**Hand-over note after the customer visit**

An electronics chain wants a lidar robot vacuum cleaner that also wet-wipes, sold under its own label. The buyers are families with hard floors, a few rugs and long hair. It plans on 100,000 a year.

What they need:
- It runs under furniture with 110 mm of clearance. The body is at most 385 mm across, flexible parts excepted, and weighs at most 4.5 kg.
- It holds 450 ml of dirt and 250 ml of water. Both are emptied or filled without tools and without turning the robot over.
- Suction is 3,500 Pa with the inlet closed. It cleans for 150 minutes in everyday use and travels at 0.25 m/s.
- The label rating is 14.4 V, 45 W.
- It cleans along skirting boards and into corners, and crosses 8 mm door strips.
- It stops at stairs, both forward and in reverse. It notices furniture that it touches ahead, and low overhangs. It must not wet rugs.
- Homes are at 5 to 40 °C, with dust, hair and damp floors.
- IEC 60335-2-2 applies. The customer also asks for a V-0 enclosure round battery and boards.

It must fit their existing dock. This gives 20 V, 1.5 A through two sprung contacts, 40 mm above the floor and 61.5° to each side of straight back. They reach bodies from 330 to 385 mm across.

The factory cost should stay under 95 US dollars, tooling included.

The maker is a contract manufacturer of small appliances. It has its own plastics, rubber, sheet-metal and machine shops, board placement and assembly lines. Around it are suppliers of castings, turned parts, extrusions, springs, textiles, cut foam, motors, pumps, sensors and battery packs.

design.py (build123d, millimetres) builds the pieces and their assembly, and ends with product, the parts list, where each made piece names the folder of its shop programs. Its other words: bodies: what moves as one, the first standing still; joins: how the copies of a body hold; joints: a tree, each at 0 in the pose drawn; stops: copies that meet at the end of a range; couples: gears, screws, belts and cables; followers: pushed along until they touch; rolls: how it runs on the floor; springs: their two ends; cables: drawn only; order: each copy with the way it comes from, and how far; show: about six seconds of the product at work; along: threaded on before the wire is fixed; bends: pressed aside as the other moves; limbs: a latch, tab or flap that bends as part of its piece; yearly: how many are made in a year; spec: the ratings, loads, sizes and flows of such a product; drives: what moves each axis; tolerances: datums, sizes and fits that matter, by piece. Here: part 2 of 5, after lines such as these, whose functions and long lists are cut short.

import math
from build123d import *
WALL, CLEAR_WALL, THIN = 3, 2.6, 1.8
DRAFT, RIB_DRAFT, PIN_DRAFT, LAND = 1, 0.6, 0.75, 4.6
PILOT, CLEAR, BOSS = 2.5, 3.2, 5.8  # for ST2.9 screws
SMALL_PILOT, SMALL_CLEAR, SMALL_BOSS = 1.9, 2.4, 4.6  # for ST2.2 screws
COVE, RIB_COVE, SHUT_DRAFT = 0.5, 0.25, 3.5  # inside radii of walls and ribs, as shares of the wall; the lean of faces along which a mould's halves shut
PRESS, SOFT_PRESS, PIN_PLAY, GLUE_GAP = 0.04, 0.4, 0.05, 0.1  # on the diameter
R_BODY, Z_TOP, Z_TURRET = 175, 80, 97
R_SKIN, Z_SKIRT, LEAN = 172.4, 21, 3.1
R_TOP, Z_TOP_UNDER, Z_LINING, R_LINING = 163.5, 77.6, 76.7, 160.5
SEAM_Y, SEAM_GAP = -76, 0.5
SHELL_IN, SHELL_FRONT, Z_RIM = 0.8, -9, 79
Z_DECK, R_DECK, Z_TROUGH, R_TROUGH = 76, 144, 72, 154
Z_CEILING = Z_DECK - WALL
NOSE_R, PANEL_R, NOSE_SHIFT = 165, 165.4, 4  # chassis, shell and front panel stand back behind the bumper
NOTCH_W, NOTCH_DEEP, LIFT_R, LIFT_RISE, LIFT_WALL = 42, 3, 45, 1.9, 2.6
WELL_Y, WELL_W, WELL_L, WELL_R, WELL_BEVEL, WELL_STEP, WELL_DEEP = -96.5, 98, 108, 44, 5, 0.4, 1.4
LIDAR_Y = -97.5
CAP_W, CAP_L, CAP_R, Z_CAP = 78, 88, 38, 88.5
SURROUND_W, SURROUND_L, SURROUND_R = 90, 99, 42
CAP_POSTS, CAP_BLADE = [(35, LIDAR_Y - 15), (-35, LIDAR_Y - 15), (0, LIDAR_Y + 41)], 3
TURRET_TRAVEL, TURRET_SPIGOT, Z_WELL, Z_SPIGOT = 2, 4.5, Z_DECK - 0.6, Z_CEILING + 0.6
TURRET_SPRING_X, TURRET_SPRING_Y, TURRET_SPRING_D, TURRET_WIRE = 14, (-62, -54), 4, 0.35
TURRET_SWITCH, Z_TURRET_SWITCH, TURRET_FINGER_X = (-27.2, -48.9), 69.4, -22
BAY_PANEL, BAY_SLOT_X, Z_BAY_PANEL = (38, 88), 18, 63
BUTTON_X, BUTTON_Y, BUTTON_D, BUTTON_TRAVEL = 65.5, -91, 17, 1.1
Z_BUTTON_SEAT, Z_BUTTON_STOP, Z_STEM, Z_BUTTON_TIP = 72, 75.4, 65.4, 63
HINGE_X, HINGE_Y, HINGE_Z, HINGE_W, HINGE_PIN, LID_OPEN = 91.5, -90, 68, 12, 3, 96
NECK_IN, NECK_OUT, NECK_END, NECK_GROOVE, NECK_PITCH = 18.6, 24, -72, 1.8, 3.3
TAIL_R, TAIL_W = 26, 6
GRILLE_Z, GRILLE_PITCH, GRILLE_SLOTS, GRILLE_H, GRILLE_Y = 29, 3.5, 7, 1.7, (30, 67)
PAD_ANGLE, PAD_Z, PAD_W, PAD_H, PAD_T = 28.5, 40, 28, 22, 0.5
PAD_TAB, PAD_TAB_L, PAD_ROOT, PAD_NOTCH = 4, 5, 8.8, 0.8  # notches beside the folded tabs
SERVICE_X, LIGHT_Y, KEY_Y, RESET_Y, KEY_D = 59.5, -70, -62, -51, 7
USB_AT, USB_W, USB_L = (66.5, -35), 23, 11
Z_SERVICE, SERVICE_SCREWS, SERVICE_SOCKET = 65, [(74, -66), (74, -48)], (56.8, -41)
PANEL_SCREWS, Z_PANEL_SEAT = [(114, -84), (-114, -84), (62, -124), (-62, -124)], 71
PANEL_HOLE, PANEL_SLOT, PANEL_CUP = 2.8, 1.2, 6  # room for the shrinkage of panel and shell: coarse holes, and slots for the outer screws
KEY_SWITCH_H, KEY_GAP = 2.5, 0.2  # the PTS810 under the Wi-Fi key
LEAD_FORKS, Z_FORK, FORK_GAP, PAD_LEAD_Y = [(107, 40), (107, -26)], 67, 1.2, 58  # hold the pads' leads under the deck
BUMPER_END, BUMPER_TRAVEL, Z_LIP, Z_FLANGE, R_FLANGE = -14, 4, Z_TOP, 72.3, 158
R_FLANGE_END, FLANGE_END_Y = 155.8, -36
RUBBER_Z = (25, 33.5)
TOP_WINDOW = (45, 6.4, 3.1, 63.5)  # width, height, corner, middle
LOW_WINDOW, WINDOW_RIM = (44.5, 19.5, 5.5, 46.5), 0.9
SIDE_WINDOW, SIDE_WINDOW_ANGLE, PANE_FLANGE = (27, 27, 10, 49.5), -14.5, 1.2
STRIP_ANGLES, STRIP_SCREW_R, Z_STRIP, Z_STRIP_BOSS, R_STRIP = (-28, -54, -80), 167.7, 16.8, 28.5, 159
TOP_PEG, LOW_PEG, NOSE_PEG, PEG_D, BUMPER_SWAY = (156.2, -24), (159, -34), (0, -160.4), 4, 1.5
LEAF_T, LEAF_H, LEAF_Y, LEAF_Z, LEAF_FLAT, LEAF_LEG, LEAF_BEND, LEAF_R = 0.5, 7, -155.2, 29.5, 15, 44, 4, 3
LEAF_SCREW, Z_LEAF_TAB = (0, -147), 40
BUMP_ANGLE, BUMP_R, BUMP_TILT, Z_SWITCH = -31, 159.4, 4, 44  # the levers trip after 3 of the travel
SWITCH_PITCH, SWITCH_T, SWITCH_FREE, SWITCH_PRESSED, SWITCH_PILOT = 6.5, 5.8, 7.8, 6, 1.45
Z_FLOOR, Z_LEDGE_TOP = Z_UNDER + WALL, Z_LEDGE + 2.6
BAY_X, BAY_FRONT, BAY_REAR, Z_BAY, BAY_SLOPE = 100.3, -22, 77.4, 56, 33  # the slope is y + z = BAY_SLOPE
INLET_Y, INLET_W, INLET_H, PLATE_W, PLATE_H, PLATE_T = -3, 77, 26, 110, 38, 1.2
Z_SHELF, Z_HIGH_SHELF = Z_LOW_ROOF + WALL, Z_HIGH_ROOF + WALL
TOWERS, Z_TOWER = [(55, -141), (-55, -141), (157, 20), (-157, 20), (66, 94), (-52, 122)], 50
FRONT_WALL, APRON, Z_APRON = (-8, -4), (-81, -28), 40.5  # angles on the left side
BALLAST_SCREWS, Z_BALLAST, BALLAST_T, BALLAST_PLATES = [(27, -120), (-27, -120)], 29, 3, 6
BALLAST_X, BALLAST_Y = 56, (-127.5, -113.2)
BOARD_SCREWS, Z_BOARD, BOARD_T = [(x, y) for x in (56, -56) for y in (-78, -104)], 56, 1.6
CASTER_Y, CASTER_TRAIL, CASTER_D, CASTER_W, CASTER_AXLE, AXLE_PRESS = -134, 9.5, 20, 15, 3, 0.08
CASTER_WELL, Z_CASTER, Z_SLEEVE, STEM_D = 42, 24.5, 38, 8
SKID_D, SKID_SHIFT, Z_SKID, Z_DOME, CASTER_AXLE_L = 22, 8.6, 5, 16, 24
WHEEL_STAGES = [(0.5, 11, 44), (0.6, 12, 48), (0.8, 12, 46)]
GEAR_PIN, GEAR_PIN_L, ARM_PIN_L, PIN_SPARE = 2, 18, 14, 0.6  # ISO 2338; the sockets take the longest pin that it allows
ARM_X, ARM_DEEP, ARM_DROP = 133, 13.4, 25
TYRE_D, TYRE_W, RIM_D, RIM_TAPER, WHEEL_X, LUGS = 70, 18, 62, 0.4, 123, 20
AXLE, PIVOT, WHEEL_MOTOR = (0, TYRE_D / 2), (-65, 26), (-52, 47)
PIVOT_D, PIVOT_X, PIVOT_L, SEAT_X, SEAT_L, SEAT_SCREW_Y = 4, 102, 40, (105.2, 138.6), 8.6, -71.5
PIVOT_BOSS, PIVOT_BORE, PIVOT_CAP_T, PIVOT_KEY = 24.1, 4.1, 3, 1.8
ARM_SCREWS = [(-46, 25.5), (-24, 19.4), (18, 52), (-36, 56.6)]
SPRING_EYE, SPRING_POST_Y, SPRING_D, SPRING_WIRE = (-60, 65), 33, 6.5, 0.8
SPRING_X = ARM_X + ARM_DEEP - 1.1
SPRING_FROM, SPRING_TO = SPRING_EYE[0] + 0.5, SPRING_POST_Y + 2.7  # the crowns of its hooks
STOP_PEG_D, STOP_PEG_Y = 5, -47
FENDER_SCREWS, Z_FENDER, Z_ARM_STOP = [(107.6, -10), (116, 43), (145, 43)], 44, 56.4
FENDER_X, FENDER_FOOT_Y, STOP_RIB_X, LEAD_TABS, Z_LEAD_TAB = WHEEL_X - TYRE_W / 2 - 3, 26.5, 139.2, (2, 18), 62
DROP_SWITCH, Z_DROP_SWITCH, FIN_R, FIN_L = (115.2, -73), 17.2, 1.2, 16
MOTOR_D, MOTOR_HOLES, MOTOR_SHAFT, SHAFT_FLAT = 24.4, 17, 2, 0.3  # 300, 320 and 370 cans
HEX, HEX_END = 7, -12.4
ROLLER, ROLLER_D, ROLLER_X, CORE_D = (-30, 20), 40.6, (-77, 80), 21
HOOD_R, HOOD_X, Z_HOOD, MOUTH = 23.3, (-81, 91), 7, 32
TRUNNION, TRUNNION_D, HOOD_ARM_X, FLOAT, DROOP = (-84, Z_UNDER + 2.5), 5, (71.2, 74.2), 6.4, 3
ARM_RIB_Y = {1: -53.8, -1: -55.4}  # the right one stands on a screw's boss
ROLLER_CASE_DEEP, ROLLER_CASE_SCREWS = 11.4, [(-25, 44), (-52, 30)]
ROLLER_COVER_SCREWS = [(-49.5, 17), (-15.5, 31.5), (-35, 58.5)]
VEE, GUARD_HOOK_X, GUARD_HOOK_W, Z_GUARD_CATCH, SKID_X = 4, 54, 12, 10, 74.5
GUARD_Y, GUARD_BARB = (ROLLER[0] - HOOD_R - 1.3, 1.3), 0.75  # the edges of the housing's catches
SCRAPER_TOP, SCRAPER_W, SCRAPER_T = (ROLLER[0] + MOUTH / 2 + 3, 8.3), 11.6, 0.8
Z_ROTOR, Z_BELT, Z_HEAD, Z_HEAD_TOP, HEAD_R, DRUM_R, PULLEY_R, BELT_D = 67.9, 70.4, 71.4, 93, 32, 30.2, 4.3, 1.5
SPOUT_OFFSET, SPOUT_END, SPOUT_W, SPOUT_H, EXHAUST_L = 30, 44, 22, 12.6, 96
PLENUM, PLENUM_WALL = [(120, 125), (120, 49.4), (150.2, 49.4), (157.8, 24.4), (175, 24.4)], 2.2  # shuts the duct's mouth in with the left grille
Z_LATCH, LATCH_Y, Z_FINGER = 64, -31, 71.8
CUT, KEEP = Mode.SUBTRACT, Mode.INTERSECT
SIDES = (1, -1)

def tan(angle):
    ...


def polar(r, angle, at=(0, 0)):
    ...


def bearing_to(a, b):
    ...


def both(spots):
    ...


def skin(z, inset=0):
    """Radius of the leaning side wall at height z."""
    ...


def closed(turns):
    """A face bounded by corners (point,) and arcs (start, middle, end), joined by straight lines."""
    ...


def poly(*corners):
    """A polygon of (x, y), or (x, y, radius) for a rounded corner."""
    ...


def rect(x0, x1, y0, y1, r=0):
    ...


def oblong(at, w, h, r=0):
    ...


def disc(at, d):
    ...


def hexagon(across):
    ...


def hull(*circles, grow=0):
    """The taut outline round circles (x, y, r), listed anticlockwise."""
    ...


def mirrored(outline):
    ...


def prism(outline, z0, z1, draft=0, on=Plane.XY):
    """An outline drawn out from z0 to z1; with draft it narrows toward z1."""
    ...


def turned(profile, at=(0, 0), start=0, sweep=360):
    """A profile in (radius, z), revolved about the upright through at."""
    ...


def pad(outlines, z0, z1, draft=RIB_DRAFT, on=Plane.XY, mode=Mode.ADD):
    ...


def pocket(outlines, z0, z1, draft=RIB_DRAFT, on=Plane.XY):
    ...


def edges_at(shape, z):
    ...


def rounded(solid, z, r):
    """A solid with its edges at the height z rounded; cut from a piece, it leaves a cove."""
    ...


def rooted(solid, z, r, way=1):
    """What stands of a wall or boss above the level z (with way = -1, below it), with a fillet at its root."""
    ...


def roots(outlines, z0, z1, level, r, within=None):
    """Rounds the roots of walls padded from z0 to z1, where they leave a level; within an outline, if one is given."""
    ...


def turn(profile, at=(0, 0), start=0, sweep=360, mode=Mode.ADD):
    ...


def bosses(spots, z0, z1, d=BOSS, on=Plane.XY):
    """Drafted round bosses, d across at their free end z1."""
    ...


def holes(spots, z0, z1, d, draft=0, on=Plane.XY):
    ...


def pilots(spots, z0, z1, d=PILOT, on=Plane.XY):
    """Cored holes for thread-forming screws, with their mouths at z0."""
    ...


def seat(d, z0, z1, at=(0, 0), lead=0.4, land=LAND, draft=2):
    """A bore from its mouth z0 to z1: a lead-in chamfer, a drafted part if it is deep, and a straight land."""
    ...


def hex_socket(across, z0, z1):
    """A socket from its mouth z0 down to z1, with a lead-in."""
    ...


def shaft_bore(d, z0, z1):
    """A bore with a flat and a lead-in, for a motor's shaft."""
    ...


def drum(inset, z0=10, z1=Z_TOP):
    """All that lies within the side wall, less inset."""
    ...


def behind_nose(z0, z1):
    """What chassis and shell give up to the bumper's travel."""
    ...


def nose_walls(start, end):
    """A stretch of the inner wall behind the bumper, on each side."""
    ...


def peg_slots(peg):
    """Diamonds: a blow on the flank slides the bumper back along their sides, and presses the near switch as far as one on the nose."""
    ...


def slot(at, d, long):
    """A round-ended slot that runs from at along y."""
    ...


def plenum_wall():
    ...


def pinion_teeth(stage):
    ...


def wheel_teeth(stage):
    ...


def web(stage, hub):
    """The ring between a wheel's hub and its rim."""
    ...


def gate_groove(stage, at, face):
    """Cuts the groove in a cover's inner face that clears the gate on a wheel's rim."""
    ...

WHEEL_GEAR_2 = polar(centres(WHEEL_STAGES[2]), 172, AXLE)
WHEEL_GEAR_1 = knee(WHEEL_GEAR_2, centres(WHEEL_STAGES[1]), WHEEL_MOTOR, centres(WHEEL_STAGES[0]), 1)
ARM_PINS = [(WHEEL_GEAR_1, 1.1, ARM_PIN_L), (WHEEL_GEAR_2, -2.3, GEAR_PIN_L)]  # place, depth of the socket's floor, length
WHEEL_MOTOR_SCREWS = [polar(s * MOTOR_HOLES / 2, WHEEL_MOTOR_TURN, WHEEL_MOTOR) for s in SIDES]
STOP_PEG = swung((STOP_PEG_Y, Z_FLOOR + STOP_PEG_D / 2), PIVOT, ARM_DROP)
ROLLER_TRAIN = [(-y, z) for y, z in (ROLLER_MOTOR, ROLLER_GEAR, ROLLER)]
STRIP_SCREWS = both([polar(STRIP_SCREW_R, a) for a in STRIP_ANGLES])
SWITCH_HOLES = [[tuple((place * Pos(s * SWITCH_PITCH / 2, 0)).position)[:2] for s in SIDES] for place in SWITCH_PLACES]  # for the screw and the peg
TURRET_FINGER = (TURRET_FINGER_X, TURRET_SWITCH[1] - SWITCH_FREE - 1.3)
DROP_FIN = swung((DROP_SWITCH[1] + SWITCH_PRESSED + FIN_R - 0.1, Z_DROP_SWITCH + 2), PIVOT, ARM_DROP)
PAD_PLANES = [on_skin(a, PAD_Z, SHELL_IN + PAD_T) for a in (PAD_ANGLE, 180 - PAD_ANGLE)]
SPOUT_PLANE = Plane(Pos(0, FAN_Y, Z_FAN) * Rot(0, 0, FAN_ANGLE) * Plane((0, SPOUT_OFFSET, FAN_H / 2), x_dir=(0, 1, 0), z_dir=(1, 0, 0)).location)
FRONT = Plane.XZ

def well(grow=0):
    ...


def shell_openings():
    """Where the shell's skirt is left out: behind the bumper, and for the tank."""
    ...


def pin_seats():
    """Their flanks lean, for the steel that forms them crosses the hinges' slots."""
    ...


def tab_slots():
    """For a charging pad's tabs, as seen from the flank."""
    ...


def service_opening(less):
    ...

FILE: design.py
def make_top_shell():
    inner, trough = SHELL_IN + WALL, Z_TROUGH - WALL
    buttons = both([(BUTTON_X, BUTTON_Y)])
    front_cup, rear_cup = (13.5, -37, BAY_FRONT + 1), (20, BAY_REAR - 1, 93)
    with BuildPart() as shell:
        turn(poly((0, Z_DECK), (R_DECK, Z_DECK, 4), (R_TROUGH, Z_TROUGH, 4), (skin(Z_RIM, inner - 0.5), Z_TROUGH, 1), (skin(Z_RIM, inner - 0.8), Z_RIM, 0.6),
            (skin(Z_RIM, SHELL_IN), Z_RIM, 1),
                  (skin(Z_SKIRT, SHELL_IN), Z_SKIRT), (skin(Z_SKIRT, inner), Z_SKIRT), (skin(trough, inner), trough, COVE * WALL), (R_TROUGH - 0.4, trough), (R_DECK - 0.4,
                      Z_CEILING), (0, Z_CEILING)), start=-90)
        add(behind_nose(trough - 1, Z_TROUGH + 1), mode=CUT)
        add(shell_openings(), mode=CUT)
        notch = closed([((-NOTCH_W / 2, Z_RIM + 0.2), (0, Z_RIM - NOTCH_DEEP), (NOTCH_W / 2, Z_RIM + 0.2))])
        pocket(notch, -160, -180, 0, FRONT)
        # Apron behind the bumper, notched for its switches
        pad(nose_walls(*APRON), trough, Z_APRON)
        roots(nose_walls(*APRON), trough, Z_APRON, trough, COVE * WALL, disc((0, NOSE_SHIFT), 2 * NOSE_R - 4))
        pocket(mirrored(rect(BUMP_R - 7, BUMP_R + 13, -8.5, 8.5).moved(Rot(0, 0, BUMP_ANGLE))), Z_APRON, Z_SWITCH + SWITCH_T + 2)
        # Bin bay, with a finger recess at the rear and the latch's recess at the front
        roots(rect(-BAY_X - 2.6, BAY_X + 2.6, BAY_FRONT - 2.6, BAY_REAR + 2.6, 5), Z_CEILING, Z_BAY + 0.2, Z_CEILING, COVE * WALL)
        pad(rect(-front_cup[0] - 2, front_cup[0] + 2, front_cup[1] - 2, BAY_FRONT - 1, 3), Z_CEILING, Z_LATCH - 2)
        pad(rect(-rear_cup[0] - 2, rear_cup[0] + 2, BAY_REAR + 1, rear_cup[2] + 2, 3), Z_CEILING, Z_FINGER - 2)
        pocket(rect(-BAY_X - 0.4, BAY_X + 0.4, BAY_FRONT - 0.4, BAY_REAR + 0.4, 4), Z_DECK, Z_BAY)
        pocket(rect(-front_cup[0], front_cup[0], front_cup[1], front_cup[2] + 3, 2), Z_DECK, Z_LATCH)
        pocket(rect(-rear_cup[0], rear_cup[0], rear_cup[1] - 3, rear_cup[2], 2), Z_DECK, Z_FINGER)
        holes([(0, LATCH_Y)], Z_LATCH - 2, Z_LATCH, SMALL_CLEAR)
        pocket(rect(-BAY_X - 1.4, BAY_X + 1.4, BAY_FRONT - 1.4, BAY_REAR + 1.4, 5), Z_DECK, Z_DECK - 1.2, 45)
        pocket([rect(x0, x1, BAY_FRONT - 0.9, BAY_FRONT + 1) for x0, x1 in (BAY_PANEL, *[(s * BAY_SLOT_X - 1.5, s * BAY_SLOT_X + 1.5) for s in SIDES])], Z_DECK, Z_BAY_PANEL)
        # Turret well
        rear = poly((-WELL_W / 2, SEAM_Y), (WELL_W / 2, SEAM_Y), (WELL_W / 2, -48, 16), (0, -40, 110), (-WELL_W / 2, -48, 16))
        pocket([well(-1.5) & disc((0, 0), 2 * R_DECK - 3), rear], Z_DECK, Z_WELL, 0)
        holes([(0, LIDAR_Y)], Z_CEILING, Z_DECK, 2 * HEAD_R + 3)
        # The turret's slots, the troughs of its springs and the posts of its switch
        pocket([slot(at, TURRET_SPIGOT + 0.1, TURRET_TRAVEL) for at in CAP_POSTS], Z_CEILING, Z_DECK, 0)
        pocket([slot(at, 6.5, TURRET_TRAVEL) for at in CAP_POSTS], Z_CEILING, Z_SPIGOT + 0.2, 0)
        pocket(oblong((TURRET_FINGER[0], TURRET_FINGER[1] + TURRET_TRAVEL / 2), 5, TURRET_TRAVEL + 3.6), Z_CEILING, Z_DECK, 0)
        near, far = TURRET_SPRING_Y
        troughs = lambda grow, y0, y1: mirrored(rect(TURRET_SPRING_X - TURRET_SPRING_D / 2 - grow, TURRET_SPRING_X + TURRET_SPRING_D / 2 + grow, y0, y1))
        pad(troughs(1.6, near - 3.2, far + 1.5), Z_CEILING, Z_CEILING - 1.2, 0)
        pad(troughs(0, far, far + 1.5), Z_WELL, Z_WELL + TURRET_SPRING_D / 2, 0)
        pocket(troughs(0.25, near - 1.9, far), Z_WELL, Z_WELL - TURRET_SPRING_D / 2 - 0.1, 0)
        screw_at, peg_at = SWITCH_HOLES[4]
        bosses([screw_at, peg_at], Z_CEILING, Z_TURRET_SWITCH, 4)
        bosses([peg_at], Z_TURRET_SWITCH, Z_TURRET_SWITCH - 4, 1.75)
        pilots([screw_at], Z_TURRET_SWITCH, Z_TURRET_SWITCH + 4.8, SWITCH_PILOT)
        # The upper half of the exhaust's plenum, notched for the duct and the left pad's lead, and forks for both pads' leads
        under_deck = turned(poly((0, Z_SKIRT), (skin(Z_SKIRT, 2), Z_SKIRT), (skin(trough + 1, 2), trough + 1), (R_TROUGH, trough + 1), (R_DECK, Z_CEILING + 1), (0, Z_CEILING + 1)), start=-90)
        over_duct = poly(*[(s * (SPOUT_W / 2 + 1.7), -12) for s in SIDES], *[(s * (SPOUT_W / 2 + 1.45), SPOUT_H / 2 + 1.45, 3.4) for s in SIDES[::-1]])
        over_lead = prism(oblong((PLENUM[0][0] + 1, PAD_LEAD_Y), 6, FORK_GAP + 0.3), Z_HIGH_SHELF, Z_HIGH_SHELF + 4, RIB_DRAFT)
        add((prism(plenum_wall(), Z_CEILING + 1, Z_HIGH_SHELF + 0.1, RIB_DRAFT) & under_deck) - [prism(over_duct, 90, 150, on=SPOUT_PLANE), over_lead])
        pad([oblong((x + s * (FORK_GAP / 2 + 0.8), y), 1.6, 5) for x, y in both(LEAD_FORKS) for s in SIDES], Z_CEILING, Z_FORK)
        # Hinge slots and pin seats
        pad(mirrored(oblong((HINGE_X, HINGE_Y), HINGE_W + 11.4, 7.2)), Z_CEILING, HINGE_Z - 3.4)
        pocket(mirrored(rect(HINGE_X - HINGE_W / 2 - 0.6, HINGE_X + HINGE_W / 2 + 0.6, HINGE_Y - 5.2, HINGE_Y + NECK_OUT + 0.2)), HINGE_Z - 4, Z_DECK)
        add(pin_seats(), mode=CUT)
        # Cups for the buttons and the panel's screws
        bosses(buttons, Z_CEILING, Z_BUTTON_SEAT - THIN, BUTTON_D + 7)
        bosses(PANEL_SCREWS, Z_CEILING, Z_PANEL_SEAT - THIN, PANEL_CUP + 3.6)
        holes(buttons, Z_DECK, Z_BUTTON_SEAT, BUTTON_D + 1.4, RIB_DRAFT)
        holes(buttons, Z_DECK, Z_BUTTON_STOP, BUTTON_D + 4)
        holes(buttons, Z_BUTTON_SEAT - THIN, Z_BUTTON_SEAT, 4.4)
        holes(PANEL_SCREWS, Z_DECK, Z_PANEL_SEAT, PANEL_CUP, RIB_DRAFT)
        outer_slots = [hull((x - PANEL_SLOT / 2, y, SMALL_CLEAR / 2), (x + PANEL_SLOT / 2, y, SMALL_CLEAR / 2)) for x, y in PANEL_SCREWS[:2]]
        pocket(outer_slots + [disc(at, PANEL_HOLE) for at in PANEL_SCREWS[2:]], Z_PANEL_SEAT - THIN, Z_PANEL_SEAT, 0)
        bosses(TOWERS[:2], Z_TROUGH, Z_TOWER)
        bosses(TOWERS[2:4], Z_TROUGH - 1, Z_TOWER)
        bosses(TOWERS[4:], Z_CEILING, Z_TOWER)
        pilots(TOWERS, Z_TOWER, Z_TOWER + 14)
        nose_slot = rect(-PEG_D / 2 - BUMPER_SWAY - 0.3, PEG_D / 2 + BUMPER_SWAY + 0.3, -170, NOSE_PEG[1] + PEG_D / 2 + BUMPER_TRAVEL)
        pocket(peg_slots(TOP_PEG) + [nose_slot], trough, Z_TROUGH + 0.6, 0)
        # Status light, Wi-Fi key, reset hole and service socket
        bosses(SERVICE_SCREWS, Z_CEILING, Z_SERVICE + BOARD_T, SMALL_BOSS)
        pilots(SERVICE_SCREWS, Z_SERVICE + BOARD_T, Z_CEILING, SMALL_PILOT)
        pocket([oblong((SERVICE_X, LIGHT_Y), 4, 1.8, 0.6), disc((SERVICE_X, RESET_Y), 2.6)], Z_CEILING, Z_DECK, 0)
        for floor, less in ((Z_CEILING + 1, 0), (Z_CEILING, 2)):  # key and cap stand on ledges
            pocket([disc((SERVICE_X, KEY_Y), KEY_D - less), service_opening(less).moved(Pos(*USB_AT))], Z_DECK, floor, 0)
        # Flanks: grilles, and seats for the charging pads
        slots = [rect(*GRILLE_Y, z - GRILLE_H / 2, z + GRILLE_H / 2, 0.6) for z in (GRILLE_Z + k * GRILLE_PITCH for k in range(GRILLE_SLOTS))]
        for s, plane in zip(SIDES, PAD_PLANES):
            pocket(oblong((0, 0), PAD_W + 3, PAD_H + 3, PAD_H / 2 + 1.5), 1.2, 0, 40, plane)
            pocket(slots + tab_slots(), s * 143, s * 175, 0, Plane.YZ)
    return shell.part


def top_disc(start, r=R_TOP, at=(0, 0)):
    turn(poly((0, Z_TOP), (r, Z_TOP, 1), (r, Z_TOP_UNDER), (0, Z_TOP_UNDER)), at, start)
    pocket(well(), Z_TOP_UNDER, Z_TOP, 0)
    pocket(well(WELL_BEVEL), Z_TOP, Z_TOP - WELL_STEP, 0)
    pocket(well(WELL_BEVEL), Z_TOP - WELL_STEP, Z_TOP - WELL_DEEP, math.degrees(math.atan(WELL_BEVEL / (WELL_DEEP - WELL_STEP))))


def seam(gap, far):
    """The slanted parting of lid and panel, which lets the lid's edge swing over the panel."""
    return poly((SEAM_Y + gap - 0.75, Z_TOP + 1), (SEAM_Y + gap + 2.25, Z_TOP - 3), (far, Z_TOP - 3), (far, Z_TOP + 1))

def make_front_panel():
    with BuildPart() as panel:
        top_disc(90, PANEL_R, (0, NOSE_SHIFT))
        pocket(seam(-SEAM_GAP, 200), -200, 200, 0, Plane.YZ)
        holes(both([(BUTTON_X, BUTTON_Y)]), Z_TOP_UNDER, Z_TOP, BUTTON_D + 0.6)
        holes(both([(BUTTON_X, BUTTON_Y)]), Z_TOP, Z_TOP - 0.6, BUTTON_D + 1.6, 45)
        bosses(PANEL_SCREWS, Z_TOP_UNDER, Z_PANEL_SEAT, SMALL_BOSS)
        pilots(PANEL_SCREWS, Z_PANEL_SEAT, Z_TOP_UNDER, SMALL_PILOT)
        pad([oblong(at, 2.4, 2.8) for at in both([(HINGE_X + s * 8.4, HINGE_Y) for s in SIDES])], Z_TOP_UNDER, HINGE_Z + HINGE_PIN / 2)  # hold the hinge pins down
        pad(mirrored(rect(58, 94, -104.7, -103.3)), Z_TOP_UNDER, Z_DECK)  # stand on the deck
    return panel.part


def finger_lift(less=0):
    """The ball whose cap swells the lid's rear edge."""
    return Solid.make_sphere(LIFT_R - less).moved(Pos(0, R_TOP + 1, Z_TOP + LIFT_RISE - LIFT_R) * Rot(90, 0, 0) * Rot(0, 0, -90))


def make_lid():
    with BuildPart() as lid:
        top_disc(-90)
        pocket(seam(0, -200), -200, 200, 0, Plane.YZ)
        feet = mirrored(rect(HINGE_X - HINGE_W / 2 - 0.2, HINGE_X + HINGE_W / 2 + 0.2, SEAM_Y, HINGE_Y + 28.2))  # locate the hinge arms
        pad((disc((0, 0), 2 * R_LINING) & rect(-170, 170, SEAM_Y + 5, 170)) - [well(2), *feet], Z_TOP_UNDER, Z_LINING, 0)
        add(finger_lift() & prism(disc((0, 0), 2 * R_TOP - 2.4), Z_TOP - 1, Z_TOP + 3))
        add(finger_lift(LIFT_WALL), mode=CUT)
        bosses(both([(60, 125)]), Z_LINING, Z_DECK, 4)  # rests
    return lid.part


def make_hinge_arm():
    """A goose neck. When the lid is open, its tail bears under the deck."""
    under, deck = Z_TOP_UNDER - HINGE_Z, Z_CEILING - HINGE_Z
    top = [math.degrees(math.asin(under / r)) for r in (NECK_IN, NECK_OUT)]
    neck = closed([tuple(polar(NECK_OUT, a) for a in (NECK_END - 3.4, -20, top[1])), tuple(polar(NECK_IN, a) for a in (top[0], -20, NECK_END - 3.4))])
    spoke = rect(0, NECK_IN + 1, -1.25, 1.25).moved(Rot(0, 0, NECK_END))
    foot = poly((NECK_IN - 1, under), (NECK_IN - 1, under - 1.4), polar(NECK_OUT - 0.2, 4), (NECK_OUT - 0.2, under - 1.4), (28, under - 1.4), (28, under))
    outline = neck + spoke + disc((0, 0), HINGE_PIN + 3.6) + foot
    stop = poly((0, -2), (TAIL_R, 0.4), (TAIL_R, deck), (NECK_OUT - 1, deck), polar(NECK_OUT - 1, NECK_END + LID_OPEN), (0, 0)).moved(Rot(0, 0, -LID_OPEN))
    coring = (disc((0, 0), 2 * NECK_OUT - 4.4) - disc((0, 0), 2 * NECK_IN + 3.2)) & poly((0, 0), polar(60, NECK_END + 1), polar(60, top[1] - 9))
    grooves = [turned(oblong((NECK_OUT, k * NECK_PITCH), 1.8, NECK_GROOVE), start=NECK_END + 4, sweep=top[1] - NECK_END - 11) for k in (-1, 0, 1)]
    with BuildPart() as arm:
        pad(outline, 0, HINGE_W / 2, DRAFT)
        pad(stop, 0, WALL / 2, 0)
        pad(stop - disc((0, 0), 2 * NECK_IN + 1), 0, TAIL_W / 2, 0)
        pocket(coring, HINGE_W / 2, WALL / 2, DRAFT)
        holes([(0, 0)], HINGE_W / 2, 0, HINGE_PIN + 0.35, DRAFT)
        mirror(about=Plane.XY)
        add(grooves, mode=CUT)
    return arm.part


def make_button():
    r, flange = BUTTON_D / 2, Z_BUTTON_STOP + BUTTON_TRAVEL
    with BuildPart() as button:
        turn(poly((0, Z_TOP), (r - 0.05, Z_TOP, 0.5), (r, Z_TOP_UNDER), (r + 1.6, Z_TOP_UNDER), (r + 1.6, flange), (r - 1.4, flange), (r - 1.5, Z_TOP - 1.6),
            (2.05, Z_TOP - 1.6), (1.85, Z_STEM, 0.4), (0, Z_STEM)))
    return button.part


def make_button_tip():
    """A soft cap on the button's stem, which takes up what the switch leaves of the travel."""
    bore = 1.85 - SOFT_PRESS / 2
    with BuildPart() as tip:
        turn(poly((0, Z_BUTTON_TIP), (1.5, Z_BUTTON_TIP), (2.8, Z_STEM - 0.8), (2.8, Z_STEM + 3), (bore, Z_STEM + 3), (bore, Z_STEM), (0, Z_STEM)))
    return tip.part


def make_button_dome():
    top = Z_TOP - 1.6 + 0.3
    with BuildPart() as dome:
        turn(poly((7.4, Z_BUTTON_SEAT), (9, Z_BUTTON_SEAT), (9, Z_BUTTON_SEAT + 1), (7.8, Z_BUTTON_SEAT + 1), (4.2, top - 1.6), (4.2, top), (2.6, top), (2.6, top - 1.2)))
    return dome.part


def cap_posts(d):
    """Blades that lie along the way of a blow."""
    return [slot(at, d, math.copysign(CAP_BLADE, LIDAR_Y - at[1])) for at in CAP_POSTS]


def make_turret_cap():
    outline = lambda less: oblong((0, LIDAR_Y), CAP_W - 2 * less, CAP_L - 2 * less, CAP_R - less)
    with BuildPart() as cap:
        pad(outline(0), Z_CAP, Z_TURRET, 2)
        fillet(cap.edges().group_by(Axis.Z)[-1], 1.2)
        add(rounded(prism(outline(2), Z_CAP, Z_TURRET - 2.6, 2), Z_TURRET - 2.6, COVE * 2), mode=CUT)
        pocket(outline(3.6), Z_TURRET, Z_TURRET - 0.7, 45)
        pad(outline(5.4), Z_TURRET - 0.7, Z_TURRET - 0.3, 30)  # the inset top panel
        pad(cap_posts(SMALL_BOSS + 0.1), Z_TURRET - 2.6, Z_TOP - 0.8)
        pilots(CAP_POSTS, Z_TOP - 0.8, Z_CAP + 2, SMALL_PILOT)
    return cap.part


def make_turret_surround():
    """It slides on the deck with the cap, when that meets low furniture."""
    outline = lambda less: oblong((0, LIDAR_Y), SURROUND_W - 2 * less, SURROUND_L - 2 * less, SURROUND_R - less)
    under, near = Z_TOP - THIN, TURRET_SPRING_Y[0]
    with BuildPart() as surround:
        pad(outline(0), Z_DECK + 0.3, Z_TOP, 2)
        fillet(surround.edges().group_by(Axis.Z)[-1], 0.8)
        pocket(outline(1.6), Z_DECK + 0.3, under, 2)
        bosses(CAP_POSTS, under, Z_WELL, 7)
        pad([disc(at, TURRET_SPIGOT) for at in CAP_POSTS], Z_WELL, Z_SPIGOT, 0)
        pad(mirrored(oblong((TURRET_SPRING_X, near - 0.75), TURRET_SPRING_D, 1.5)), under, Z_WELL - TURRET_SPRING_D / 2 + 0.15)  # the springs bear here
        pad(oblong(TURRET_FINGER, 4, 2.7), under, Z_TURRET_SWITCH - SWITCH_T + 1)  # presses the switch
        pocket(slot((0, LIDAR_Y), 2 * HEAD_R + 3, -TURRET_TRAVEL), Z_TOP, under - 3)
        pocket(cap_posts(SMALL_BOSS), Z_TOP, Z_TOP - 0.8, 0)
        holes(CAP_POSTS, Z_SPIGOT, Z_TOP, SMALL_CLEAR + 0.1, RIB_DRAFT)
    return surround.part


def make_turret_spring():
    with BuildPart() as spring:
        coil(TURRET_SPRING_D, TURRET_WIRE, 0, TURRET_SPRING_Y[1] - TURRET_SPRING_Y[0])
    return spring.part


def make_service_cap():
    with BuildPart() as cap:
        pad(service_opening(-SOFT_PRESS), Z_CEILING + 1, Z_DECK + 0.3, 0)
        fillet(cap.edges().group_by(Axis.Z)[-1], 0.3)
        pocket(service_opening(3), Z_CEILING + 1, Z_DECK - 0.8)
    return cap.part


def make_wifi_key():
    r, foot, tip = (KEY_D + SOFT_PRESS) / 2, Z_CEILING + 1, Z_SERVICE + BOARD_T + KEY_SWITCH_H + KEY_GAP
    with BuildPart() as key:
        turn(poly((0, Z_DECK + 0.3), (r, Z_DECK + 0.3, 0.3), (r, foot), (r - 1, foot), (r - 1, Z_DECK - 0.6), (1.3, Z_DECK - 0.6), (1.2, tip), (0, tip)))
    return key.part


def pad_outline():
    """The charging pad's flat face, notched where its two tabs fold back."""
    notches = [oblong((0, s * PAD_H / 2), PAD_TAB + 2 * PAD_NOTCH, PAD_H - 2 * PAD_ROOT + 1) for s in SIDES]
    return oblong((0, 0), PAD_W, PAD_H, PAD_H / 2) - notches


def make_charging_pad():
    root, r = PAD_ROOT, PAD_T
    with BuildPart() as contact:
        pad(pad_outline(), 0, PAD_T, 0)
        tab = poly((root - 1, 0), (root + r, 0, r), (root + r, -PAD_TAB_L), (root + r + PAD_T, -PAD_TAB_L), (root + r + PAD_T, PAD_T, r + PAD_T), (root - 1, PAD_T))
        pad(mirrored(tab), -PAD_TAB / 2, PAD_TAB / 2, 0, Plane.YZ)
    return contact.part


# ---- Bumper
def front_arc(profile, end=BUMPER_END, toward=Z_TOP):
    """A profile swept round the front, and ended at y = end with draft from the skirt."""
    add(turned(profile.face(), start=180, sweep=180) & prism(rect(-200, 200, -200, end + 0.6), Z_SKIRT, toward, RIB_DRAFT))


def window(size, grow=0):
    return oblong((0, size[3]), size[0] + 2 * grow, size[1] + 2 * grow, size[2] + grow)


def side_window(grow=0):
    return window(SIDE_WINDOW, grow).moved(Pos(polar(skin(SIDE_WINDOW[3]), SIDE_WINDOW_ANGLE)[1], 0))


def make_bumper():
    with BuildPart() as bumper:
        front_arc(poly((skin(Z_SKIRT), Z_SKIRT), (skin(71), 71, 25), (skin(Z_LIP, 0.9), Z_LIP, 0.7), (skin(Z_LIP, 2.5), Z_LIP, 0.5), (skin(Z_LIP, 2.7), Z_FLANGE + 2),
            (R_FLANGE, Z_FLANGE + 2),
                       (R_FLANGE, Z_FLANGE), (skin(Z_FLANGE, WALL), Z_FLANGE), (skin(Z_SKIRT, WALL), Z_SKIRT)), toward=Z_TOP + 1)
        wide_end = (disc((0, 0), 2 * R_FLANGE + 2) - disc((0, 0), 2 * R_FLANGE_END)) & poly((150, BUMPER_END), (150, FLANGE_END_Y + 4), (160, FLANGE_END_Y - 6), (160, BUMPER_END))
        pad(mirrored(wide_end), Z_FLANGE, Z_FLANGE + 2, 0)
        bosses(STRIP_SCREWS, Z_STRIP_BOSS, Z_SKIRT, SMALL_BOSS - 0.2)
        pad([rect(STRIP_SCREW_R, STRIP_SCREW_R + 3, -1, 1).moved(Rot(0, 0, bearing_to((0, 0), at))) for at in STRIP_SCREWS], Z_STRIP_BOSS, Z_SKIRT, DRAFT)
        pilots(STRIP_SCREWS, Z_SKIRT, Z_STRIP_BOSS - 1.3, SMALL_PILOT)
        pad([disc(at, PEG_D) for at in both([TOP_PEG]) + [NOSE_PEG]], Z_FLANGE, Z_TROUGH - 2, 0)
        pocket([window(TOP_WINDOW), window(LOW_WINDOW)], 160, 180, 0, FRONT)
        add([prism(window(size, WINDOW_RIM), 160, 180, on=FRONT) - drum(0.6) for size in (TOP_WINDOW, LOW_WINDOW)], mode=CUT)
        for s in SIDES:
            pocket(side_window(), s * 155, s * 180, 0, Plane.YZ)
    return bumper.part


def pane(outline, on, near, far):
    """A window's pane, a little sunk in the bumper, with a flange that is bonded behind the wall."""
    add(prism(outline(-0.02), near, far, DRAFT, on) & (drum(0.3) - drum(WALL)))
    add(prism(outline(1.5), near, far, DRAFT, on) & (drum(WALL) - drum(WALL + PANE_FLANGE)))


def make_top_window():
    with BuildPart() as glass:
        pane(lambda grow: window(TOP_WINDOW, grow), FRONT, 160, 180)
    return glass.part


def make_low_window():
    with BuildPart() as glass:
        pane(lambda grow: window(LOW_WINDOW, grow), FRONT, 160, 180)
    return glass.part


def make_left_window():
    with BuildPart() as glass:
        pane(side_window, Plane.YZ, 150, 180)
    return glass.part


def make_right_window():
    with BuildPart() as glass:
        add(make_left_window().mirror(Plane.YZ))
    return glass.part


def make_rubber_strip():
    low, high = RUBBER_Z
    with BuildPart() as strip:
        front_arc(poly((skin(low), low), (R_BODY - 0.3, low + 0.5), (R_BODY, low + 2), (R_BODY - 0.1, high - 3, 1.2), (skin(high, -0.9), high), (skin(high), high)), BUMPER_END - 1)
    return strip.part


def strip_channel():
    return poly((169.8, Z_SKIRT), (R_STRIP + 1.6, Z_SKIRT), (R_STRIP + 1.8, Z_STRIP + THIN), (168.6, Z_STRIP + THIN))


def make_bumper_strip():
    floor = Z_STRIP + THIN
    with BuildPart() as strip:
        front_arc(poly((R_STRIP + 0.2, Z_STRIP), (169, Z_STRIP, 2), (171.4, floor, 1.5), (171.6, Z_SKIRT), (R_STRIP, Z_SKIRT)) - strip_channel(), BUMPER_END - 0.5, Z_STRIP - 1)
        bosses(STRIP_SCREWS, floor - 0.5, Z_SKIRT, 6.6)
        bosses(both([LOW_PEG]), floor - 0.5, Z_LEDGE_TOP - 0.2, PEG_D)
        holes(STRIP_SCREWS, Z_STRIP, floor + 0.6, SMALL_BOSS)
        holes(STRIP_SCREWS, Z_STRIP, Z_SKIRT, SMALL_CLEAR)
    return strip.part


def make_bumper_spring():
    back, front = LEAF_Y, LEAF_Y - LEAF_T
    tip = polar(LEAF_LEG, -LEAF_BEND, (LEAF_FLAT, back))
    half = [(LEAF_FLAT, back, LEAF_R + LEAF_T), tip, polar(LEAF_T, -LEAF_BEND - 90, tip), (LEAF_FLAT - LEAF_T * tan(LEAF_BEND / 2), front, LEAF_R)]
    other = [(-c[0], *c[1:]) for c in half]
    end, top = LEAF_SCREW[1] + 4, Z_LEAF_TAB + LEAF_T
    with BuildPart() as spring:
        pad(poly(*half, *other[::-1]), LEAF_Z, LEAF_Z + LEAF_H, 0)
        pad(poly((back, LEAF_Z + 1), (back, Z_LEAF_TAB, LEAF_R), (end, Z_LEAF_TAB), (end, top), (front, top, LEAF_R + LEAF_T), (front, LEAF_Z + 1)), -4, 4, 0, Plane.YZ)
        holes([LEAF_SCREW], Z_LEAF_TAB, top, CLEAR)
    return spring.part


def make_ballast():
    """Keeps the weight ahead of the axle when the tank is full."""
    with BuildPart() as plate:
        pad(rect(-BALLAST_X, BALLAST_X, *BALLAST_Y, 3), 0, BALLAST_T, 0)
        holes(BALLAST_SCREWS, 0, BALLAST_T, CLEAR)
    return plate.part


# ---- Caster
def caster_pocket():
    """The roller's room, open at the trailing end."""
    return prism(rect(-CASTER_W / 2 - 1.1, CASTER_W / 2 + 1.1, -CASTER_WELL / 2 - 2, CASTER_D / 2 - CASTER_TRAIL + 0.8), Z_SKID, Z_CASTER - 2.2, RIB_DRAFT)


def make_caster_fork():
    """A slanted dome, whose long side leads and lifts the roller onto a sill."""
    dome = lambda less, low: Solid.make_loft([disc(at, d - 2 * less).outer_wire().moved(Pos(0, 0, z)) for at, d, z in (((0, -SKID_SHIFT), SKID_D, low), ((0, 0), CASTER_WELL - 1.4, Z_DOME))])
    hood, rim = rect(-CASTER_AXLE_L / 2, CASTER_AXLE_L / 2, -16, 5, 4), Z_DOME + 2
    tip = STEM_D / 2 - (Z_SLEEVE - Z_CASTER) * tan(DRAFT)
    with BuildPart() as fork:
        add(dome(0, Z_SKID))
        pad(disc((0, 0), CASTER_WELL - 1.4), Z_DOME, rim, DRAFT)
        add([dome(2.6, Z_SKID + 2.6), prism(disc((0, 0), CASTER_WELL - 6.6), Z_DOME, rim, -DRAFT)], mode=CUT)
        add(prism(hood, Z_SKID, Z_CASTER, RIB_DRAFT) & (dome(0, Z_SKID) + prism(disc((0, 0), CASTER_WELL - 3), Z_DOME, Z_CASTER)))
        turn(poly((0, Z_CASTER), (STEM_D / 2, Z_CASTER), (tip, Z_SLEEVE - 0.1), (tip - 0.3, Z_SLEEVE + 0.2), (0, Z_SLEEVE + 0.2)))
        add(caster_pocket(), mode=CUT)
        pilots([(0, 0)], Z_SLEEVE + 0.2, Z_CASTER)
        pocket(disc((-CASTER_TRAIL, CASTER_D / 2), CASTER_AXLE - AXLE_PRESS), -20, 20, 0, Plane.YZ)
    return fork.part


def make_caster_roller():
    r, half, bore = CASTER_D / 2, CASTER_W / 2, CASTER_AXLE / 2 + 0.1
    with BuildPart() as roller:
        turn(closed([((bore, 0),), ((r, 0), (r - 0.4, half / 2), (r - 1.6, half)), ((r - 3.2, half),), ((r - 3.4, 1),), ((bore + 2, 1),), ((bore + 1.8, half + 0.6),),
            ((bore, half + 0.6),)]))
        mirror(about=Plane.XY)
    return roller.part


# ---- Wheel modules
def arm_outline(grow=0):
    return hull((*AXLE, 21.6), (*ARM_SCREWS[2], Z_ARM_STOP - ARM_SCREWS[2][1]), (*WHEEL_MOTOR, 14), (*ARM_SCREWS[0], 4.4), (*ARM_SCREWS[1], 4.4), grow=grow)


def pivot_lug():
    return hull((*PIVOT, 4.6), (*DROP_FIN, FIN_R + 0.2), (*ARM_SCREWS[0], 4), (*WHEEL_MOTOR, 12))


def make_left_arm_case():
    with BuildPart() as case:
        pad(arm_outline(), ARM_DEEP, 0)
        pad(pivot_lug(), THIN, 0, 0)
        pad(pivot_lug() & arm_outline(0.5), THIN, ARM_DEEP)
        pad(hull((*SPRING_EYE, 3.6), (SPRING_EYE[0] + 4, 55, 5)), ARM_DEEP, ARM_DEEP - 2.2, 0)
        add(rounded(prism(arm_outline(-THIN), ARM_DEEP, THIN, RIB_DRAFT), THIN, COVE * THIN), mode=CUT)
        bosses(ARM_SCREWS, THIN, ARM_DEEP, 5.4)
        bosses([WHEEL_GEAR_1], THIN, 3.3, 4.6)
        bosses([WHEEL_GEAR_2], 0, ARM_PINS[1][1] - 1.2, 4.6)
        add(rooted(prism(disc(AXLE, 22.8), 0, -6, DRAFT), 0, COVE * THIN, -1))  # bearing seat
        bosses([PIVOT], 0, -PIVOT_BOSS, PIVOT_D + 3.6)
        pad(hull((*PIVOT, 2), (*DROP_FIN, FIN_R)), 0, -FIN_L)  # presses the drop switch
        bosses([STOP_PEG], 0, -7, STOP_PEG_D - 0.1)
        seat(19 - PRESS, -6, -1, AXLE)  # for a 6800 bearing
        holes([PIVOT], -PIVOT_BOSS, THIN, PIVOT_BORE)
        holes([AXLE], -1, THIN, 15)
        holes([WHEEL_MOTOR], 0, THIN, 6.5)
        holes(WHEEL_MOTOR_SCREWS, 0, THIN, CLEAR)
        for at, start, _ in ARM_PINS:
            holes([at], start, 4, GEAR_PIN + PIN_PLAY)
        pilots(ARM_SCREWS, ARM_DEEP, THIN, SMALL_PILOT)
        holes([STOP_PEG], -7, -0.5, 1.8)
        holes([SPRING_EYE], 0, ARM_DEEP, 2.4)
    return case.part


def make_right_arm_case():
    with BuildPart() as case:
        add(make_left_arm_case().mirror(Plane.YZ))
    return case.part


def make_left_arm_cover():
    with BuildPart() as cover:
        pad(arm_outline(), ARM_DEEP, ARM_DEEP + THIN, 3)
        bosses([AXLE], ARM_DEEP, 8.2, 11.6)  # journal of the output shaft
        seat(8.2, 8.2, ARM_DEEP, AXLE)
        bosses([WHEEL_MOTOR], ARM_DEEP, 8.4, 3)  # keeps the pinion on its shaft
        pad(list((arm_outline(-THIN - 0.1) - arm_outline(-THIN - 1.3) - [disc(at, 6) for at in ARM_SCREWS]).faces()), ARM_DEEP, ARM_DEEP - 1.2, 0)  # spigot
        for at, start, long in ARM_PINS:
            bosses([at], ARM_DEEP, start + long + PIN_SPARE + 0.9, 4.6)
            seat(GEAR_PIN + PIN_PLAY, ARM_DEEP, start + long + PIN_SPARE, at, 0.3)
        holes(ARM_SCREWS, ARM_DEEP, ARM_DEEP + THIN, SMALL_CLEAR)
        gate_groove(WHEEL_STAGES[1], WHEEL_GEAR_2, ARM_DEEP)
    return cover.part


def make_right_arm_cover():
    with BuildPart() as cover:
        add(make_left_arm_cover().mirror(Plane.YZ))
    return cover.part


def make_motor_pinion():
    with BuildPart() as pinion:
        pad(pinion_teeth(WHEEL_STAGES[0]), 0, 4.5, 0)
        shaft_bore(MOTOR_SHAFT, 0, 4.5)
    return pinion.part


def cluster(wheel, pinion, low, high, far):
    """A wheel from low to high and a pinion on to far, on one bore; the wheel is cored to a web."""
    near, back = (high, low) if far > high else (low, high)
    pad(wheel_teeth(wheel), low, high, 0)
    pad(pinion_teeth(pinion), near, far, 0)
    pocket(web(wheel, 5.6), back, near + math.copysign(THIN, back - near), 0)
    holes([(0, 0)], back, far, GEAR_PIN + 0.12)


def make_wheel_gear_1():
    with BuildPart() as gear:
        cluster(*WHEEL_STAGES[:2], 3.5, 7.6, 13.1)
    return gear.part


def make_wheel_gear_2():
    with BuildPart() as gear:
        cluster(*WHEEL_STAGES[1:], 8.2, 13.1, 2.1)
    return gear.part


def make_wheel_output_gear():
    with BuildPart() as gear:
        pad(wheel_teeth(WHEEL_STAGES[2]), 2.4, 7.6, 0)
        pocket(web(WHEEL_STAGES[2], 12), 7.6, 4.6, 0)
        turn(poly((0, 13), (3.7, 13), (4, 12.7), (4, 7.6), (6, 7.6), (6, -1), (5 + PRESS / 2, -1), (5 + PRESS / 2, -5.6), (4.6, -6), (0, -6)))
        pad(hexagon(HEX), -6, HEX_END)  # drives the wheel, and ends short so that the hub clamps the bearing and clears the gate
        holes([(0, 0)], 13, -2, 5.4, RIB_DRAFT)
        pilots([(0, 0)], HEX_END, -3.6)
    return gear.part


def make_wheel():
    half, r = TYRE_W / 2, RIM_D / 2
    with BuildPart() as wheel:
        turn(poly((CLEAR / 2, -5), (CLEAR / 2, -3), (0, -3), (0, 4), (6, 4), (6.2, -half + 2, COVE * 2), (r - 2.4, -half + 2, COVE * 2), (r - 2, half), (r, half), (r - RIM_TAPER, -half),
            (3.4, -half), (3.3, -5)))
        with PolarLocations(0, 6):
            roots(rect(5, r - 1, -0.7, 0.7), -half + 2, 1, -half + 2, RIB_COVE * 2)
        hex_socket(HEX, 4, -3)
        holes([(0, 0)], -5, -3, CLEAR)
    return wheel.part


def make_tyre():
    half, r, root = TYRE_W / 2, TYRE_D / 2, TYRE_D / 2 - 2
    lug = closed([(polar(root - 0.5, -6),), tuple(polar(r, a) for a in (-5, 0, 5)), (polar(root - 0.5, 6),)])
    with BuildPart() as tyre:
        turn(poly((RIM_D / 2 - RIM_TAPER, -half), (root - 0.1, -half), (root, 0), (root - 0.1, half), (RIM_D / 2, half)))
        for side, start in ((half, 0), (-half, 180 / LUGS)):
            with PolarLocations(0, LUGS, start):
                pad(lug, 0, side)
    return tyre.part


def arch(less, outline):
    return prism(disc(AXLE, TYRE_D + 5.8 - 2 * less), 0, 200, on=Plane.YZ) & prism(outline, Z_FENDER, Z_DECK, RIB_DRAFT)


def wheel_room():
    """What the wheel and its arm take under their cover."""
    return [arch(THIN, rect(FENDER_X + THIN, ARM_X, -40, 45)), prism(rect(ARM_X - 3, 151, 10, 36.2), Z_FENDER, Z_ARM_STOP, RIB_DRAFT)]


def under_lead_tabs():
    """The steel that forms them rises through notches in the cover's foot."""
    beside_arch = prism(rect(FENDER_X - 12, FENDER_X + 0.45, -40, 45), Z_FENDER, Z_LEAD_TAB, RIB_DRAFT)
    return [prism(rect(FENDER_X - 7.4, FENDER_X + 4, y - 4.3, y + 4.3), Z_FENDER, Z_LEAD_TAB, SHUT_DRAFT) & beside_arch for y in LEAD_TABS]


def cover_cores():
    """The steel under a wheel cover; it leans where the cover is open to the side."""
    (wheel, stop), stop_y, crown = wheel_room(), ARM_SCREWS[2][0] - 1, AXLE[1] + TYRE_D / 2 + 2
    open_side = arch(THIN, rect(FENDER_X + THIN, ARM_X + 3, -40, stop_y + 0.3)) & prism(rect(100, ARM_X - 0.65, -26.1, 50), crown, Z_FENDER, -SHUT_DRAFT)
    behind_cheek = wheel & prism(rect(100, 160, stop_y, 50), Z_FENDER, Z_DECK)
    under_roof, under_foot = [prism(rect(100, x, y, 50), Z_ARM_STOP, Z_FENDER, -SHUT_DRAFT) for x, y in ((149, stop_y), (160, FENDER_FOOT_Y))]
    return [open_side + behind_cheek, stop & (under_roof + under_foot), *under_lead_tabs()]


def make_left_wheel_cover():
    x, top, stop_y, roof = FENDER_X, Z_FENDER + 2, ARM_SCREWS[2][0] - 1, Z_ARM_STOP + 2.4
    with BuildPart() as cover:
        pad(rect(x - 7, 150.4, 36.4, 48.6, 2), Z_FENDER, top, 0)
        pad(rect(x - 7, x + 1, -14, 38, 2), Z_FENDER, top, 0)
        add([arch(0, rect(x, ARM_X - 0.4, -27, 45)), arch(0, rect(ARM_X - 2, ARM_X + 2.4, stop_y, 45))])
        add(under_lead_tabs(), mode=CUT)
        pad([rect(x - 6, x + 1, y - 3, y + 3, 1) for y in LEAD_TABS], Z_LEAD_TAB, Z_LEAD_TAB + THIN, 0)  # hold the leads down beside the bay
        pad(rect(ARM_X - 2, 149, stop_y, 38.4), Z_FENDER, roof)  # the arm's upper stop, borne by the arch's cheek and a rib
        rib = poly((stop_y, roof), (stop_y + 0.4, roof + 4), (FENDER_FOOT_Y + 2, roof + 8), (39, roof + 8), (48, top), (37, top), (37, roof))
        add(prism(rib, ARM_X, 150, on=Plane.YZ) & prism(oblong((STOP_RIB_X, 33), 2.8, 40), Z_FENDER, Z_DECK, RIB_DRAFT))
        pad(rect(ARM_X - 2, 153.2, FENDER_FOOT_Y, 38.4), Z_FENDER, roof)  # a foot takes the spring's moment
        bosses(FENDER_SCREWS[2:], Z_FENDER, roof, 10)  # a tower round the screw takes the spring's pull
        holes(FENDER_SCREWS[2:], roof, top, 6.4, RIB_DRAFT)
        add(wheel_room(), mode=CUT)
        pad(rect(SPRING_X - 1.15, SPRING_X + 1.15, SPRING_POST_Y, 39.5), Z_ARM_STOP + 2, 69)  # the spring's anchor, webbed to the rib
        pad(rect(STOP_RIB_X, SPRING_X, 37.2, 39.6), Z_FENDER, roof + 8)
        pocket(rect(SPRING_X - 3, SPRING_X + 3, SPRING_POST_Y + 2, SPRING_POST_Y + 3.4), 69, SPRING_EYE[1] - 0.5)
        holes(FENDER_SCREWS, Z_FENDER, top, CLEAR)
    return cover.part


def make_right_wheel_cover():
    with BuildPart() as cover:
        add(make_left_wheel_cover().mirror(Plane.YZ))
    return cover.part


def make_pivot_cap():
    reach = PIVOT[0] - SEAT_SCREW_Y
    with BuildPart() as cap:
        pad(poly((-3.4, -3.2, 3), (3.4, -3.2, 3), (3.4, reach + 4.2, 0.8), (-3.4, reach + 4.2, 0.8)), 0, PIVOT_CAP_T, 3)
        pocket(rect(-PIVOT_KEY / 2 - 0.1, PIVOT_KEY / 2 + 0.1, reach + 2.2, reach + 5), 0, PIVOT_CAP_T, 0)  # slides onto the seat's key
        holes([(0, 0)], 0, PIVOT_CAP_T, CLEAR)
    return cap.part


def coil(d, wire, z0, z1):
    pad(disc((0, 0), d) - disc((0, 0), d - 2 * wire), z0, z1, 0)


def make_wheel_spring():
    long, r = SPRING_TO - SPRING_FROM, (SPRING_D - SPRING_WIRE) / 2
    with BuildPart() as spring:
        coil(SPRING_D, SPRING_WIRE, 2 * r + 1, long - 2 * r - 1)
        add([Solid.make_torus(r, SPRING_WIRE / 2, Plane((0, 0, z), x_dir=(0, 0, 1), z_dir=(0, 1, 0))) for z in (r, long - r)])
        pad([disc((s * r, 0), SPRING_WIRE - 0.1) for s in SIDES], r, long - r, 0)
        pad(oblong((0, 0), 2 * SPRING_D, 2 * SPRING_D), 0, long, 0, mode=KEEP)
    return spring.part


def hood_section(less=0):
    return hull((*ROLLER, HOOD_R - less), (ROLLER[0] - HOOD_R - 0.25 + less, Z_HOOD - less, 0), (0.25 - less, Z_HOOD - less, 0), (-less, 19.5 - less / 3, 0))

def hood_arm():
    """Its underside lies on the bottom cover when the housing hangs down."""
    y, z = TRUNNION
    r, root, heel = TRUNNION_D / 2, ROLLER[0] - HOOD_R + 1.2, polar(TRUNNION_D / 2, DROOP - 90, TRUNNION)
    return closed([((root, z),), ((root, 24),), ((-67, z + r),), ((y, z + r), (y - r, z), heel), (polar(21.5, DROOP, heel),), ((-61.4, z),)])


def under_arm(side):
    """The steel that rises under an arm of the housing, as far as the trunnion's axis."""
    return prism(rect(side * HOOD_ARM_X[0], side * HOOD_ARM_X[1], TRUNNION[0] - TRUNNION_D / 2 - 0.5, -52.5), TRUNNION[1], Z_HOOD, -SHUT_DRAFT)


def roller_room(past=1):
    """The housing's hollow, and the slot in which the roller's end cap slides, which reaches so far past the wall."""
    x0, x1 = HOOD_X
    room = prism(hood_section(2), x0 - 1, x1, on=Plane.YZ) & prism(rect(x0 - 5, x1 - WALL, -70, 10), Z_HOOD, 50, RIB_DRAFT)
    return [room.fillet(COVE * 2, room.faces().sort_by(Axis.X)[-1].edges() - edges_at(room, Z_HOOD)),
            prism(rect(x1 - 4, x1 + past, ROLLER[0] - 7.1, ROLLER[0] + 7.1), Z_HOOD, ROLLER[1] + 7, RIB_DRAFT)]


def make_roller_housing():
    x0, x1 = HOOD_X
    hooks = both([(GUARD_HOOK_X, GUARD_Y[0] + 1), (GUARD_HOOK_X, GUARD_Y[1] - 1)])
    with BuildPart() as housing:
        add(prism(hood_section(), x0, x1, on=Plane.YZ) & prism(rect(x0 - 5, x1, -70, 10), Z_HOOD, 50, RIB_DRAFT))
        for y, z in ROLLER_CASE_SCREWS:
            boss = hull((y, z, BOSS / 2), (y - BOSS / 2 - 0.3, Z_HOOD, 0), (y + BOSS / 2 + 0.3, Z_HOOD, 0))
            add(prism(boss, x0, 0, on=Plane.YZ) & prism(rect(x0 - 5, x0 + 11.4, -70, 10), Z_HOOD, 50, RIB_DRAFT))
        for s in SIDES:
            add([prism(hood_arm(), -90, 90, on=Plane.YZ) & prism(rect(s * HOOD_ARM_X[0], s * HOOD_ARM_X[1], -95, -40), TRUNNION[1], z, RIB_DRAFT) for z in (Z_HOOD, 30)])
            add(under_arm(s) & prism(rect(-90, 90, ARM_RIB_Y[s], -40), TRUNNION[1], Z_HOOD, RIB_DRAFT))  # a rib gives draft under the arm's root
            pad(disc(TRUNNION, TRUNNION_D), s * (HOOD_ARM_X[1] - 1), s * (HOOD_ARM_X[1] + 5), 0, Plane.YZ)
        pad([oblong(at, GUARD_HOOK_W + 2, 2) for at in hooks], Z_HOOD, Z_GUARD_CATCH, 0)  # catches of the guard
        add(roller_room(), mode=CUT)
        pocket(rect(-INLET_W / 2 + 3.5, INLET_W / 2 - 3.5, -15, -3.4, 3), 16, 45, 0)  # port to the bin
        pilots(ROLLER_CASE_SCREWS, x0, x0 + 9, on=Plane.YZ)
    return housing.part


def guard_windows():
    """Under each tongue of the guard for the steel that forms it, and round each latch for a finger."""
    (front, rear), half = GUARD_Y, GUARD_HOOK_W / 2
    return mirrored(rect(GUARD_HOOK_X - half - 0.2, GUARD_HOOK_X + half + 0.2, front - 0.2, front + 1.4)) + mirrored(rect(GUARD_HOOK_X - half - 1.2, GUARD_HOOK_X + half + 1.2, rear - 3, rear + 3.9))


def make_roller_guard():
    """Two tongues hook on at the front; it swings up, and two latches click at the rear."""
    (x0, x1), (front, rear), low = HOOD_X, GUARD_Y, Z_HOOD - 2.2
    (left, right), (top_y, top_z), catch = (ROLLER_X[0] - 0.5, ROLLER_X[1] + 0.5), SCRAPER_TOP, Z_GUARD_CATCH + 0.05
    plate = poly((front - 1, low), (rear + 5, low), (rear + 6.6, Z_HOOD - 0.8), (rear + 6.6, Z_HOOD), (front + 0.9, Z_HOOD), (front + 0.9, Z_HOOD - 0.4), (front - 1, Z_HOOD - 0.4),
        (front - 1.2, Z_HOOD + 0.4), (front - 4.8, 11), (front - 6.4, 11), (front - 6.4, 10.2))  # with a ramp for sills
    tongue = poly((front - 0.2, Z_HOOD - 1), (front - 0.15, catch), (front + GUARD_BARB, catch), (front + GUARD_BARB, catch + 0.4), (front - 0.1, catch + 2.2), (front - 2.4, catch + 2.2),
        (front - 2.6, Z_HOOD + 1), (front - 1.4, Z_HOOD - 1))
    latch = poly((rear + 0.25, low - 0.8), (rear + 1.45, low - 0.8), (rear + 1.6, catch + 4.1, 0.6), (rear + 2.95, catch + 4.1, 0.6), (rear + 3.9, Z_HOOD), (rear + 5.1, Z_HOOD),
        (rear + 4, catch + 5.3, 1.5), (rear + 0.4, catch + 5.3, 1.5), (rear + 0.3, catch + 3), (rear - GUARD_BARB, catch + 0.5), (rear - GUARD_BARB, catch), (rear + 0.15, catch))
    skid = poly((-12.6, low), (-4.4, 0, 4), (-0.5, 0, 4), (rear + 5, low))  # rides on the floor
    across_x = lambda section, x, wide, z0, z1: prism(section, -100, 100, on=Plane.YZ) & prism(oblong((x, ROLLER[0]), wide, 90), z0, z1, RIB_DRAFT)
    with BuildPart() as guard:
        add([across_x(plate, (x0 + x1) / 2 + 0.1, x1 - x0 - 0.2, Z_HOOD, z) for z in (0, 20)])
        pocket(rect(left, right, ROLLER[0] - MOUTH / 2, ROLLER[0] + MOUTH / 2), low, Z_HOOD, 0)
        pad(rect(left + 0.2, right - 0.2, top_y - 1.4, top_y + 1), Z_HOOD, top_z)  # the scraper's seat
        pocket(poly(SCRAPER_TOP, (top_y - 4, top_z), (top_y - 4, top_z - 4)), left, right, 0, Plane.YZ)
        pad([rect(ROLLER_X[1] + 2.4, x1 - WALL - 0.4, ROLLER[0] + y - 0.9, ROLLER[0] + y + 0.9) for y in (-9.8, 8.1)], Z_HOOD, ROLLER[1] - 3)  # keep the roller on its hexagon
        pad([rect(x0 + 0.3, x1 - WALL - 0.3, y - 0.7, y + 0.7) for y in (rear - 4.2, rear)], Z_HOOD, Z_HOOD + 2)  # the housing's rear wall sits between these
        pocket(guard_windows(), low, Z_HOOD + 2, 0)
        for s in SIDES:
            add([across_x(section, s * GUARD_HOOK_X, GUARD_HOOK_W, z0, z1) for section, z0, z1 in ((tongue, low, 20), (latch, Z_HOOD, 20), (latch, Z_HOOD, 0))])
            add(across_x(skid, s * SKID_X, 3, low, -1))
    return guard.part


def make_scraper():
    """A lip behind the roller, which lifts what it sweeps off the floor."""
    with BuildPart() as scraper:
        (left, right), end = ROLLER_X, 68  # its corners are cut back from the side brushes' circles
        pad(poly((left, 0), (left, 4 - SCRAPER_W), (-end, -SCRAPER_W), (end, -SCRAPER_W), (right, 4 - SCRAPER_W), (right, 0)), 0, SCRAPER_T, 0)
    return scraper.part


def flipped(spots):
    return [(-y, z) for y, z in spots]


def roller_case_outline(grow=0):
    motor, gear, output = ROLLER_TRAIN
    low, rear, top = flipped(ROLLER_COVER_SCREWS)
    return hull((*output, 15.6), (*low, 4.2), (*gear, 18.4), (*motor, 12.5), (*top, 4.2), (*rear, 4.2), grow=grow)
